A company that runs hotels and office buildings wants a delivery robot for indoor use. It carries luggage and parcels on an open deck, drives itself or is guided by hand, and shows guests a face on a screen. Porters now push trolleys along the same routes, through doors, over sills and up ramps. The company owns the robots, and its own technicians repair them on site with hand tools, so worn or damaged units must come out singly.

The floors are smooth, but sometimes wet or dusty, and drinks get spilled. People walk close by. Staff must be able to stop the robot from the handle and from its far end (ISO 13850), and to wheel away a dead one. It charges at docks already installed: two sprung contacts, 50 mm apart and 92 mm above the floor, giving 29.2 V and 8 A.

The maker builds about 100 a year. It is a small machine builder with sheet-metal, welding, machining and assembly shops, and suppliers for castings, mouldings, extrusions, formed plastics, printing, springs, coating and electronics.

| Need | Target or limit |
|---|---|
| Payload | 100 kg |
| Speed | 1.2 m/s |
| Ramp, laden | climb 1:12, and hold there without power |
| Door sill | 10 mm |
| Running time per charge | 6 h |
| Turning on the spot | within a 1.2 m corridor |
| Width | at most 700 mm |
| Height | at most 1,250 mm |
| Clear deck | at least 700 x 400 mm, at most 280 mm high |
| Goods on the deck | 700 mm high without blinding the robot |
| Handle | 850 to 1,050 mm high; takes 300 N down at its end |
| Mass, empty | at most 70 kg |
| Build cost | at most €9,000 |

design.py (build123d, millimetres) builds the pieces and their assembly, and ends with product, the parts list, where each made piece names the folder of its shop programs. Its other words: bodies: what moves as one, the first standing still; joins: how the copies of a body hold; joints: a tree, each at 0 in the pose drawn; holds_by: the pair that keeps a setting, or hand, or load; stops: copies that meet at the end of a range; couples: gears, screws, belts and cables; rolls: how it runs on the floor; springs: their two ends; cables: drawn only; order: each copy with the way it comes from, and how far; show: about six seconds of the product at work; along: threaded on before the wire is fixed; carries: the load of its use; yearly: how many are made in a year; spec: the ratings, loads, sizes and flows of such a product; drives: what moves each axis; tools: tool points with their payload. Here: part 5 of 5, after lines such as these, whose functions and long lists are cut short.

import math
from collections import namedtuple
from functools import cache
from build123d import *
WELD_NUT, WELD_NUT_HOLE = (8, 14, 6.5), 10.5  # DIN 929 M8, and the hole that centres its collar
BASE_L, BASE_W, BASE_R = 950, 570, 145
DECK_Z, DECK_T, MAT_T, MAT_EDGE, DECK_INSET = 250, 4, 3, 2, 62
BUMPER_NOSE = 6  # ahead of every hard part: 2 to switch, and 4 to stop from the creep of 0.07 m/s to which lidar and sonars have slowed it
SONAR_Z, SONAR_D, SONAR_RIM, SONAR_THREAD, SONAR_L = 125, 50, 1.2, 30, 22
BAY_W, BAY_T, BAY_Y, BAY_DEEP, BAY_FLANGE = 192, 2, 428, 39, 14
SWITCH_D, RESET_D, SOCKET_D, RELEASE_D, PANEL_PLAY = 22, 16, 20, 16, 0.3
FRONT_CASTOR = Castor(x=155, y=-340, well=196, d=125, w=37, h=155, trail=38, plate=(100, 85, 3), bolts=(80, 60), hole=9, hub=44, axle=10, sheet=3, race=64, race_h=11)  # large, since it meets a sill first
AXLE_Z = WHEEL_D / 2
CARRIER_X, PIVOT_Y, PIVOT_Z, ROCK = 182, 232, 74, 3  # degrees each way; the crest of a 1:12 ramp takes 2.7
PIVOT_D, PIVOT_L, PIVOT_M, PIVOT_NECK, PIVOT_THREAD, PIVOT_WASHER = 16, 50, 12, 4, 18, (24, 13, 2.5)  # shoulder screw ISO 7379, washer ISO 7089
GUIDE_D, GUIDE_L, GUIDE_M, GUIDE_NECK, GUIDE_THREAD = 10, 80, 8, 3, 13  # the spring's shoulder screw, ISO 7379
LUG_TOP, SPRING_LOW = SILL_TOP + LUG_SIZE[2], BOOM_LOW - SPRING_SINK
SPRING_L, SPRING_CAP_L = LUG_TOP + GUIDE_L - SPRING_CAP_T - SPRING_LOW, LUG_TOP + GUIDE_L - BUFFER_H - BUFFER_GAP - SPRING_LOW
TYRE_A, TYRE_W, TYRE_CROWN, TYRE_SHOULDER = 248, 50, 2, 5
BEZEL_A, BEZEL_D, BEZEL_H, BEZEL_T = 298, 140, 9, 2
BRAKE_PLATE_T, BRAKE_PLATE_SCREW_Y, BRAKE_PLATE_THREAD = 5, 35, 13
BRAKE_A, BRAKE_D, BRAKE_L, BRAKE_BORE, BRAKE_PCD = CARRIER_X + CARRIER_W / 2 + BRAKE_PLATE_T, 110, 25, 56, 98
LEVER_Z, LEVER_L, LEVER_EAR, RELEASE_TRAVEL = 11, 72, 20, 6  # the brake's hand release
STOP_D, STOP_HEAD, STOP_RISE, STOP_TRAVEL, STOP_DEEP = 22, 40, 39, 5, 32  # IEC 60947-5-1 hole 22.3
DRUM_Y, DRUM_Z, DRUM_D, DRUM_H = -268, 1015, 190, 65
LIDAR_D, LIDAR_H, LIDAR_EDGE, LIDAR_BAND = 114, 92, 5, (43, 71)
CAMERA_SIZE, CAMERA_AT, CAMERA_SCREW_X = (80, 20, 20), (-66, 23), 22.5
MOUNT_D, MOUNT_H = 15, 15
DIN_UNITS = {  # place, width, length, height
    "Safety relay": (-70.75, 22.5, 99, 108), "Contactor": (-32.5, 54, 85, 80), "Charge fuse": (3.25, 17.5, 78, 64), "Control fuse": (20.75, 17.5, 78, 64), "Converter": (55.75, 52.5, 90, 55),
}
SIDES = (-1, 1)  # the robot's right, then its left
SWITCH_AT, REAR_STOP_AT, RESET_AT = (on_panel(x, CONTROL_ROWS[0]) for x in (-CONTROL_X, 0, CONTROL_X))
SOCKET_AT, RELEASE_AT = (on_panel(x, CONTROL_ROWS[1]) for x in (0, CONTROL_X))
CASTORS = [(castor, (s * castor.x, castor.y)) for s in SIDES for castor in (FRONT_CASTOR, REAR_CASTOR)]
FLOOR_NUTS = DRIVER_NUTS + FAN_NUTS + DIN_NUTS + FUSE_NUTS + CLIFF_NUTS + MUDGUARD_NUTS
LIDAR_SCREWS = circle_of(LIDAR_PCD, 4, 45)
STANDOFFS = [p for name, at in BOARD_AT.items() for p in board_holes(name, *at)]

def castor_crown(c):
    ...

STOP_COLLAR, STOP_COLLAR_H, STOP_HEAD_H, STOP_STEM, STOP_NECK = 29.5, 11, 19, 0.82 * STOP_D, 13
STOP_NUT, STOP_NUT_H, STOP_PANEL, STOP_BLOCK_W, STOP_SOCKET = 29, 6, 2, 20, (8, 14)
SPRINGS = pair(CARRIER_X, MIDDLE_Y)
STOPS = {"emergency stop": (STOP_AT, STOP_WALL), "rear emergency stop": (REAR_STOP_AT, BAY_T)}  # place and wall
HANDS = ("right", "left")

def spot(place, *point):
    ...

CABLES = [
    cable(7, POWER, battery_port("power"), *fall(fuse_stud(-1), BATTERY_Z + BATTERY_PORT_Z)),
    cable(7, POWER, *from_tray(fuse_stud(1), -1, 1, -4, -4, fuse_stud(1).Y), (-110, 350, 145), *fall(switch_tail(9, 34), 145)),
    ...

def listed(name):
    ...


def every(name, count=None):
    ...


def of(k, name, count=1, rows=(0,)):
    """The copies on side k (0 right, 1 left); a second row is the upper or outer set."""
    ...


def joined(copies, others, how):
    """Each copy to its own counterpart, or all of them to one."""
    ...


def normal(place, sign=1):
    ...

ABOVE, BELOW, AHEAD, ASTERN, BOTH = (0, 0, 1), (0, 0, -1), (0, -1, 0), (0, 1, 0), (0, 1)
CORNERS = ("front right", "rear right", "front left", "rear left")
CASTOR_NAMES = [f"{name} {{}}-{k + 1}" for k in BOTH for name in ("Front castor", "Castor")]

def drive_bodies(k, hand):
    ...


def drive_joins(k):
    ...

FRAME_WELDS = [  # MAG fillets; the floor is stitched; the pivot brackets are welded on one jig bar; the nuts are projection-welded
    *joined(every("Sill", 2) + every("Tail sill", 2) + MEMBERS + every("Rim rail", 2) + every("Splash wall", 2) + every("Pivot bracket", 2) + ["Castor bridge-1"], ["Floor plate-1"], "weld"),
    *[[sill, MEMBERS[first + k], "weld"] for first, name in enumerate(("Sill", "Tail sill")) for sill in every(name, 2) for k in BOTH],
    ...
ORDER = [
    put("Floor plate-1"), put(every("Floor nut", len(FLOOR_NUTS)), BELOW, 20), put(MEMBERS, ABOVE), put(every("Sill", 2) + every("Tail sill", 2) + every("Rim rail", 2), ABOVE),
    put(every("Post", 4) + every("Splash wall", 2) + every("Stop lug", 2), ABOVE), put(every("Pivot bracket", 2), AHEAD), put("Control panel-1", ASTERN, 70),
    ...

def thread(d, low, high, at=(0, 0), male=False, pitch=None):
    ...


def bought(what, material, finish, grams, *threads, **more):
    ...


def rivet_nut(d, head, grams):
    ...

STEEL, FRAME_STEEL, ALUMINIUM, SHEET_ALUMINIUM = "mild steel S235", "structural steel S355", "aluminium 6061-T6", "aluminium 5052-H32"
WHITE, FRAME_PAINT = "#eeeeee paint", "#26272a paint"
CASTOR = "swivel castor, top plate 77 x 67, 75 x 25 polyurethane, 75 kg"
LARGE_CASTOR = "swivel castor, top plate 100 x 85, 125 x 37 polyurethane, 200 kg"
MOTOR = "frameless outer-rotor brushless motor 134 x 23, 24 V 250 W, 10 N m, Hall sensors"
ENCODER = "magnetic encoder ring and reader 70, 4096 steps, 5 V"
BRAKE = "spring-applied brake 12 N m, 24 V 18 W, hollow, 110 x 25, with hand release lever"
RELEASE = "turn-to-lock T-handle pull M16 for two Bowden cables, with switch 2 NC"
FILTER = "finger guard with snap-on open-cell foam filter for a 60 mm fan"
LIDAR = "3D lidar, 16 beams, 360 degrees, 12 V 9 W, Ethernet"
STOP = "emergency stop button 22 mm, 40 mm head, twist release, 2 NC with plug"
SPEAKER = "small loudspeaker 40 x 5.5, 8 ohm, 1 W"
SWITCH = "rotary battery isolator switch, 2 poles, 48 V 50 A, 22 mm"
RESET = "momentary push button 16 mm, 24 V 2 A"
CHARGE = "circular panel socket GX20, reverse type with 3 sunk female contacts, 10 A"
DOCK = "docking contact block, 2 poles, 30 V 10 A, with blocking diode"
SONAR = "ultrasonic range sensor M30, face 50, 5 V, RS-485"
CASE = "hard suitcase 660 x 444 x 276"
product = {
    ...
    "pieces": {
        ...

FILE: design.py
        "Weld nut": bought("hexagon weld nut DIN 929 M8", STEEL, FRAME_PAINT, 5.5, thread(8, -0.9, WELD_NUT[2])),
        "Sill rivet nut": rivet_nut(4, "flat", 1.3),
        "Deck rivet nut": rivet_nut(8, "reduced", 5.3),
        "Mast rivet nut": rivet_nut(8, "flat", 6.4),
        "Castor plate": bought(CASTOR, "zinc steel", "zinc steel", 153),
        "Castor fork": bought(CASTOR, "zinc steel", "zinc steel", 194),
        "Castor wheel": bought(CASTOR, "polyurethane", "grey", 87),  # a tread on a nylon core
        "Front castor plate": bought(LARGE_CASTOR, "zinc steel", "zinc steel", 304),
        "Front castor fork": bought(LARGE_CASTOR, "zinc steel", "zinc steel", 430),
        "Front castor wheel": bought(LARGE_CASTOR, "polyurethane", "grey", 358),
        "Pivot screw": bought("shoulder screw 16 x 50, M12, ISO 7379, 12.9", "alloy steel 12.9", "blackened steel", 124, thread(PIVOT_M, -PIVOT_THREAD, -PIVOT_NECK, male=True, pitch=1.75)),
        "Pivot bush": bought("flanged composite bush 16 x 18 x 17, flange 24", "mild steel strip with sintered bronze and PTFE lining", "steel", 8.3),
        "Rubber buffer": bought("buffer ring 22 x 10.2 x 8, urethane rubber, 90 Shore A", "rubber", "black rubber", 2.9),
        listed("Spring screw"): bought("shoulder screw 10 x 80, M8, ISO 7379, 12.9", "alloy steel 12.9", "blackened steel", 63, thread(GUIDE_M, -GUIDE_THREAD, -GUIDE_NECK, male=True)),
        "Key": bought("low parallel key DIN 6885-3 A 6 x 4 x 20", "steel C45", "steel", 3.5),
        "Circlip": bought("shaft circlip DIN 471 20 x 1.2, groove 19 x 1.3", "spring steel", "blackened steel", 1.3, flexible=True),
        "Shaft seal": bought("radial shaft seal DIN 3760 A 25 x 40 x 7", "rubber NBR", "black rubber", 9),
        "Lead potting": bought("neutral-cure silicone sealant, 0.6 ml", "silicone", "black rubber", 0.6),
        "Lamp lead potting": bought("neutral-cure silicone sealant, 0.2 ml", "silicone", "black rubber", 0.2),
        "Motor stator": bought(MOTOR, "electrical steel M400-50A", "steel", 720),
        "Motor winding": bought(MOTOR, "copper", "copper", 330),
        "Hall board": bought(MOTOR, "FR4", "green", 4),
        "Motor rotor": bought(MOTOR, "steel with NdFeB magnets", "nickel", 470),
        "Encoder reader": bought(ENCODER, "FR4", "green", 3),
        "Encoder ring": bought(ENCODER, "steel with magnetic rubber", "black", 16),
        "Brake body": bought(BRAKE, STEEL, "zinc steel", 1050),
        "Brake disc": bought(BRAKE, "friction lining", "black", 30),
        "Brake lever": bought(BRAKE, STEEL, "zinc steel", 55),
        "Brake lead bush": bought(BRAKE, "rubber", "black rubber", 0.2),
        "Cable adjuster": bought("Bowden cable adjuster M6 with lock nut", "brass", "nickel", 6, thread(6, -BRAKE_PLATE_T - 1, 0, male=True)),
        "Brake release body": bought(RELEASE, "zinc", "nickel", 48, thread(RELEASE_D, -14, 0, male=True, pitch=1)),
        "Brake release handle": bought(RELEASE, "PA6", "yellow plastic", 18),  # a grip on a steel rod
        "Brake release nut": bought(RELEASE, "brass", "nickel", 4.9, thread(RELEASE_D, 0, 4, pitch=1)),
        "Battery": bought("lithium iron phosphate battery 25.6 V 40 Ah, with protection board (BMS), thermistor and CAN", "ABS", "#1f4fa0 plastic", 9300),
        "Motor driver": bought("two-channel brushless servo motor driver, 24 V, 2 x 15 A, 30 A peak, CAN, two safe-torque-off inputs", "aluminium", "black anodised aluminium", 430),
        "Computer": bought("embedded navigation computer 12 V 25 W, with inertial unit, Wi-Fi, CAN, Ethernet and USB", "aluminium", "dark grey paint", 560),
        "Fan": bought("axial fan 60 x 60 x 25, 12 V 2 W, 38 m3/h", "PBT-GF30", "black plastic", 64),
        "Fan guard": bought(FILTER, "ABS", "black plastic", 5),
        "Fan filter": bought(FILTER, "foam", "black rubber", 3),
        "DIN rail": bought("top-hat rail 35 x 7.5, 190 long", "zinc steel", "zinc steel", 65),
        "Fuse holder": bought("bolt-down holder with cover, MIDI fuse 40 A 58 V, and minus stud", "PA6", "black plastic", 70),
        **{name: bought("rail-mounted holder with fuse 10 x 38, 10 A, and neutral link", "PA6", "white plastic", 75) for name in ("Charge fuse", "Control fuse")},
        "Converter": bought("rail-mounted regulated DC-DC converter, 9 to 36 V in, 24 V 2.5 A out", "PC", "grey plastic", 216),
        "Contactor": bought("contactor 63 A DC with mirror contact and neutral link, coil 24 V 4 W with suppressor", "PA6", "grey plastic", 500),
        "Safety relay": bought("two-channel safety relay 24 V 2 W, 3 NO, manual reset with feedback loop, 16 terminals", "PA6", "yellow plastic", 190),
        "Cliff sensor": bought("infrared cliff sensor 5 V, eye slanted 45 degrees", "ABS", "black plastic", 5),
        "Stair sensor": bought("time-of-flight depth sensor, 8 x 8 zones over 45 degrees, USB 5 V 0.5 W", "ABS", "black plastic", 4),
        "Deck seal": bought("self-adhesive closed-cell EPDM foam tape 6 x 3, 2230 long", "foam", "black rubber", 6),
        "Tray mount": bought("rubber buffer mount 15 x 15 M4, stud 10 mm and tapped hole", "zinc steel", "black rubber", 7.6, thread(4, -10, 0, male=True), thread(4, MOUNT_H - 5.5, MOUNT_H)),  # rubber between two steel ends
        "Loom clip": bought("self-adhesive tie mount 19 x 19 with cable tie", "PA6", "white plastic", 1.5),
        "Grommet": bought("nylon snap-in grommet for a 20 mm hole, bore 17, 3 mm panel", "PA6", "black plastic", 0.9, flexible=True),
        "Bumper": bought("pressure-sensitive safety edge, EPDM channel 24 x 12.5, 2 mm to switch, 2 NC, 1200 long", "rubber EPDM", "#3a3a3c rubber", 260),
        "Ultrasonic sensor": bought(SONAR, "ABS", "#bdbdbd plastic", 28, thread(SONAR_THREAD, -SONAR_L, 0, male=True, pitch=1.5)),
        "Sensor nut": bought(SONAR, "PA6", "black plastic", 2.5, thread(SONAR_THREAD, 0, 5, pitch=1.5)),
        "Main switch": bought(SWITCH, "PA6", "black plastic", 95, thread(SWITCH_D, -BAY_T, 9, male=True, pitch=1)),
        "Main switch spindle": bought(SWITCH, "zinc", "zinc", 20),
        "Main switch knob": bought(SWITCH, "PA6", "red plastic", 9),
        "Main switch nut": bought(SWITCH, "PA6", "black plastic", 1.5, thread(SWITCH_D, 0, 5, pitch=1)),
        "Reset button": bought(RESET, "stainless steel 304", "stainless steel", 15, thread(RESET_D, -14, 0, male=True, pitch=1)),
        "Reset nut": bought(RESET, "brass", "nickel", 2.8, thread(RESET_D, 0, 3, pitch=1)),
        "Charge socket": bought(CHARGE, "zinc", "nickel", 18, thread(SOCKET_D, -11, 0, male=True, pitch=1)),
        "Socket nut": bought(CHARGE, "brass", "nickel", 3.5, thread(SOCKET_D, 0, 3, pitch=1)),
        "Dock block": bought(DOCK, "PA6", "black plastic", 70),
        "Dock plus contact": bought(DOCK, "brass", "brass", 34),
        "Dock minus contact": bought(DOCK, "brass", "brass", 34),
        "Antenna": bought("self-adhesive Wi-Fi antenna 60 x 16", "FR4", "black plastic", 2),
        "Speaker basket": bought(SPEAKER, "zinc steel", "zinc steel", 10.3),
        "Speaker cone": bought(SPEAKER, "polyester film", "black", 0.32, flexible=True),
        "Speaker gasket": bought(SPEAKER, "grey board", "grey", 0.18),
        "Speaker terminals": bought(SPEAKER, "epoxy board with solder pads", "green", 0.074),
        "Emergency stop body": bought(STOP, "PA6", "yellow plastic", 14, thread(STOP_D, -STOP_NECK, 0, male=True, pitch=1.5)),
        "Emergency stop button": bought(STOP, "PA6", "red plastic", 14),
        "Emergency stop nut": bought(STOP, "PA6", "grey plastic", 4, thread(STOP_D, -STOP_PANEL - STOP_NUT_H, -STOP_PANEL, pitch=1.5)),
        "Emergency stop contacts": bought(STOP, "PA6", "grey plastic", 28),
        "Bar end plug": bought("ribbed bar end plug for a 19 bore", "TPE", "#f2353f plastic", 4),
        "Touch screen": bought("touch screen 8.9 inch, 12 V 5 W, cover glass 224 x 144", "glass", "#050a05 plastic", 290),
        "Depth camera": bought("stereo depth camera 80 x 20 x 20, USB 5 V 2 W", "aluminium", "black anodised aluminium", 45, *[thread(3, 0, 5, (s * CAMERA_SCREW_X, 0)) for s in SIDES]),
        "Lidar": bought(LIDAR, "aluminium", "#e2e2e2 paint", 860, *[thread(4, 0, 8, at) for at in LIDAR_SCREWS]),
        "Lidar window": bought(LIDAR, "PC", "#5b7cfa plastic", 35),
        "Suitcase": bought(CASE, "PC", "#fbab24 plastic", 4200, prop=True),
        "Suitcase roller": bought(CASE, "PA6", "#3b3b3d plastic", 90, prop=True),
        "Suitcase lock": bought(CASE, "zinc", "black", 60, prop=True),
        "Suitcase tag": bought(CASE, "aluminium", "dark grey paint", 10, prop=True),
        "Large carton": bought("carton 380 x 320 x 318", "card", "#b68b66 paint", 480, prop=True),
        "Small carton": bought("carton 280 x 208 x 235", "card", "#b68b66 paint", 240, prop=True),
    },
    "bodies": {
        "chassis": ["Floor plate-1"],
        **{name: copies for k, hand in enumerate(HANDS) for name, copies in drive_bodies(k, hand).items()},
        **{f"{corner} castor {part}": [name.format(part)] for corner, name in zip(CORNERS, CASTOR_NAMES) for part in ("fork", "wheel")},
        **{f"{name} button": [f"Emergency stop button-{k}"] for k, name in enumerate(STOPS, 1)},
        "release handle": ["Brake release handle-1"],
        "switch knob": ["Main switch spindle-1", "Main switch knob-1"],
    },
    "joins": [
        *FRAME_WELDS, *drive_joins(0), *drive_joins(1),
        # Nuts and standoffs are clinched into the sheet, inserts are melted in, and rivet nuts are upset behind the wall: press and crimp
        *joined(every("Floor nut", len(FLOOR_NUTS)), ["Floor plate-1"], "press"), *joined(every("Bracket nut", 8), every("Skirt bracket", 8), "press"),
        *joined(every("Standoff", len(STANDOFFS)) + every("Tray nut", 4), ["Electronics tray-1"], "press"),
        *joined(every("Drum insert", 4), ["Sensor drum-1"], "press"), *joined(every("Screen insert", 4), ["Screen housing-1"], "press"),
        *joined(every("Sill rivet nut", 8), sorted(2 * every("Sill", 2)) + [f"{name}-{k + 1}" for k in BOTH for name in ("Sill", "Tail sill")], "crimp"),
        *joined(every("Deck rivet nut", 4), sorted(2 * every("Top rail", 2)), "crimp"),
        *joined(every("Mast rivet nut", 2), ["Mast-1"], "crimp"),
        *joined([f"{name}-1" for name in DIN_UNITS], ["DIN rail-1"], "snap"), *joined(every("Grommet", 2), ["Mast-1"], "snap"), ["Fan filter-1", "Fan guard-1", "snap"],
        *joined(every("Battery pad", 4), 2 * ["Floor plate-1"] + 2 * ["Battery guard-1"], "glue"), *joined(every("Loom clip", 6), every("Post", 4) + every("Head cheek", 2), "glue"),
        *joined(every("Rubber buffer", 4), every("Stop lug", 2) + every("Spring cap", 2), "glue"),
        *joined(every("Bumper", 2), ["Floor plate-1"], "glue"), ["Front lens-1", "Front skirt-1", "glue"], *joined(every("Antenna", 2) + every("Seam strap", 2), ["Rear skirt-1"], "glue"), ["Mast lip-1", "Mast-1", "press"], *joined(["Deck mat-1", "Deck seal-1"], ["Deck plate-1"], "glue"),
        *joined(every("Head cheek", 2), ["Handlebar-1"], "clamp"), *joined(every("Grip", 2), ["Handlebar-1"], "glue"), *joined(every("Bar end plug", 2), ["Handlebar-1"], "press"),
        *joined(every("Dowel", 2), ["Lidar plate-1"], "press"), ["Main switch knob-1", "Main switch spindle-1", "press"],
        ["Drum window-1", "Sensor drum-1", "glue"], ["Touch screen-1", "Screen housing-1", "glue"], ["Speaker gasket-1", "Head cover-1", "glue"],  # adhesive tape, left undrawn
        *joined(["Suitcase-1", "Large carton-1"], ["Deck mat-1"], "rests"), ["Small carton-1", "Large carton-1", "rests"],
    ],
    "joints": [
        *[{"name": f"{hand} suspension", "type": "hinge", "on": "chassis", "moves": f"{hand} carrier", "at": [side * CARRIER_X, PIVOT_Y, PIVOT_Z], "axis": [1, 0, 0], "range": [-ROCK, ROCK],
           "holds_by": "load"} for side, hand in zip(SIDES, HANDS)],  # the floor sets it, through the drive wheel and the rear castor
        *[{"name": f"{hand} drive", "type": "hinge", "on": f"{hand} carrier", "moves": f"{hand} wheel", "at": [side * (TYRE_A + TYRE_W / 2), 0, AXLE_Z], "axis": [1, 0, 0]}
          for side, hand in zip(SIDES, HANDS)],
        *[{"name": f"{corner} castor swivel", "type": "hinge", "on": "chassis" if c is FRONT_CASTOR else f"{HANDS[x > 0]} carrier", "moves": f"{corner} castor fork", "at": [x, y, c.h + castor_crown(c)], "axis": [0, 0, 1]}
          for corner, (c, (x, y)) in zip(CORNERS, CASTORS)],
        *[{"name": f"{corner} castor roll", "type": "hinge", "on": f"{corner} castor fork", "moves": f"{corner} castor wheel", "at": [x, y + c.trail, c.d / 2], "axis": [1, 0, 0]}
          for corner, (c, (x, y)) in zip(CORNERS, CASTORS)],
        *[{"name": name, "type": "slide", "on": "chassis", "moves": f"{name} button", "at": list(spot(place, 0, 0, STOP_RISE)), "axis": normal(place, -1), "range": [0, STOP_TRAVEL],
           "holds_by": [f"Emergency stop body-{k}", f"Emergency stop button-{k}"]} for k, (name, (place, _)) in enumerate(STOPS.items(), 1)],  # without the twist that frees it
        {"name": "brake release", "type": "slide", "on": "chassis", "moves": "release handle", "at": list(RELEASE_AT.position), "axis": normal(RELEASE_AT), "range": [0, RELEASE_TRAVEL],
         "holds_by": ["Brake release body-1", "Brake release handle-1"]},  # without the twist that locks it
        *[{"name": f"{hand} brake lever", "type": "hinge", "on": f"{hand} carrier", "moves": f"{hand} brake lever", "at": [side * (BRAKE_A + LEVER_Z), 0, AXLE_Z], "axis": [0, -side, 0],
           "range": [0, math.degrees(RELEASE_TRAVEL / LEVER_L)]} for side, hand in zip(SIDES, HANDS)],
        {"name": "main switch", "type": "hinge", "on": "chassis", "moves": "switch knob", "at": list(SWITCH_AT.position), "axis": normal(SWITCH_AT), "range": [0, 90],
         "holds_by": ["Main switch-1", "Main switch spindle-1"]},
    ],
    "stops": [{"joint": f"{hand} suspension", "at": at, "between": of(k, "Wheel carrier") + of(k, "Rubber buffer", 1, [row])} for k, hand in enumerate(HANDS) for row, at in enumerate((ROCK, -ROCK))],
    "springs": [{"copy": f"Suspension spring-{k}", "from": [f"{hand} carrier", [*at, SPRING_LOW]], "to": ["chassis", [*at, SPRING_LOW + SPRING_L]]} for k, (hand, at) in enumerate(zip(HANDS, SPRINGS), 1)],
    "couples": [{"follows": f"{hand} brake lever", "drive": "brake release", "ratio": math.degrees(1 / LEVER_L), "cable": True} for hand in HANDS],
    "drives": [{"joint": f"{hand} drive", "by": [f"Motor stator-{k}", f"Motor rotor-{k}"], "rated": 10, "peak": 25, "speed": 740, "brake": True} for k, hand in enumerate(HANDS, 1)],  # 1.2 m/s
    "rolls": {"along": [0, -1, 0], "wheels": [*[[f"{hand} drive", f"Tyre-{k}"] for k, hand in enumerate(HANDS, 1)], *[[f"{corner} castor roll", name.format("wheel")] for corner, name in zip(CORNERS, CASTOR_NAMES)]]},
    "tools": [{"on": "Deck mat-1", "at": [0, 0, DECK_Z], "payload_kg": 100}],
    "carries": [{"on": ["Deck mat-1"], "newtons": 1000}],
    # Rails. Every supply cable holds both poles.
    #   25.6 V (20 to 29.2), 40 A: battery > main fuse beside it > main switch > contactor and control fuse, all 2 x 4 mm2 of 150 C wire.
    #   29.2 V, 8 A: dock contacts (behind their diode) or charge socket, 2 x 1.5 mm2 > charge fuse, 10 A > the main switch's inlet, 2 x 4 mm2.
    #   25.6 V switched, 15 A at rated torque and 47 A for seconds: contactor > motor driver.
    #   Precharge, 1.6 A: stop board (15 ohm, diode) > a lead with a 2 A in-line fuse at its far end > the contactor's outlet. The board closes the contactor only once the driver is charged.
    #   25.6 V, 5 A: control fuse, 10 A > converter and power board, 2 x 1.5 mm2.
    #   24 V regulated, 2.5 A: converter > motion board (brakes) and stop board (safety relay, contactor coil, torque-off inputs).
    #   12 V, 5 A: power board > computer, fan (fused) and head board (lidar, screen, amplifier).
    #   5 V, 3 A: power board (fused) > sensor board (ultrasonic and cliff sensors, lights). The motion board has a converter of its own.
    # Loads.
    #   Hub motors, 10 A rated and 25 A peak: motor driver, 3 x 1.5 mm2 FEP through each axle. Hall boards and encoders: motor driver, 8 x 0.14 mm2 screened through each axle.
    #   Brakes, 0.75 A: low-side switches with a 47 V clamp on the motion board, fed through the safety relay, so that a stop applies them at once. The T-handle frees them without power.
    #   Both stop buttons, both bumpers, the T-handle's switch and the sensor board's guard relay: a keyed plug each on the stop board, whose copper puts them in series on the safety relay's two channels.
    #   Safety relay, 8 cores in and 6 out: one contact for the brakes, one for the contactor and the driver's first torque-off input, one for its second; the computer stays on.
    #   Reset button: in series with the contactor's mirror contact, so that a welded contactor bars the restart.
    #   Guard relay: drops if the wheels still turn toward a drop or an obstacle inside the stopping distance, or if the computer's all-clear from the lidar stays out.
    #   Eight ultrasonic sensors, polled in turn over RS-485, eight cliff sensors, ring lights and front light: sensor board, one cable each. Fan: power board. Speaker: head board.
    #   Lidar (Ethernet), depth camera and stair sensor (USB) and screen (USB-C): computer, inside the mast. Full speed needs floor in the stair sensor's view; the cliff sensors guard turns and reversing, at 0.3 m/s.
    #   Three leads have a plug series of their own, so that they fit no socket of another voltage: speaker (JST ZH), the power board's supply (JST NV), stop board to motion board (JST XA).
    #   The skirt carries only ultrasonic sensors, front light and antennas, whose leads unplug on the tray.
    #   CAN: computer > motion board > motor driver, sensor board and battery (charge state and current). The charger's plug bridges the socket's third pin: motion board, which then keeps the brakes on.
    "cables": CABLES,
    "order": ORDER,
    "show": [
        {"light": True, "seconds": 0.5},
        {"move": {"roll": 1200}, "seconds": 2.5},
        {"move": {f"{corner} castor swivel": 180 for corner in CORNERS}, "seconds": 1},
        {"move": {"roll": 600}, "seconds": 2.5},
    ],
    "spec": {"grams": 65600, "size": [2 * (BEZEL_A + BEZEL_H), BASE_L + 2 * BUMPER_NOSE, DRUM_Z + DRUM_H + LIDAR_H], "volts": 25.6, "watts": 120, "run_hours": 6},
}
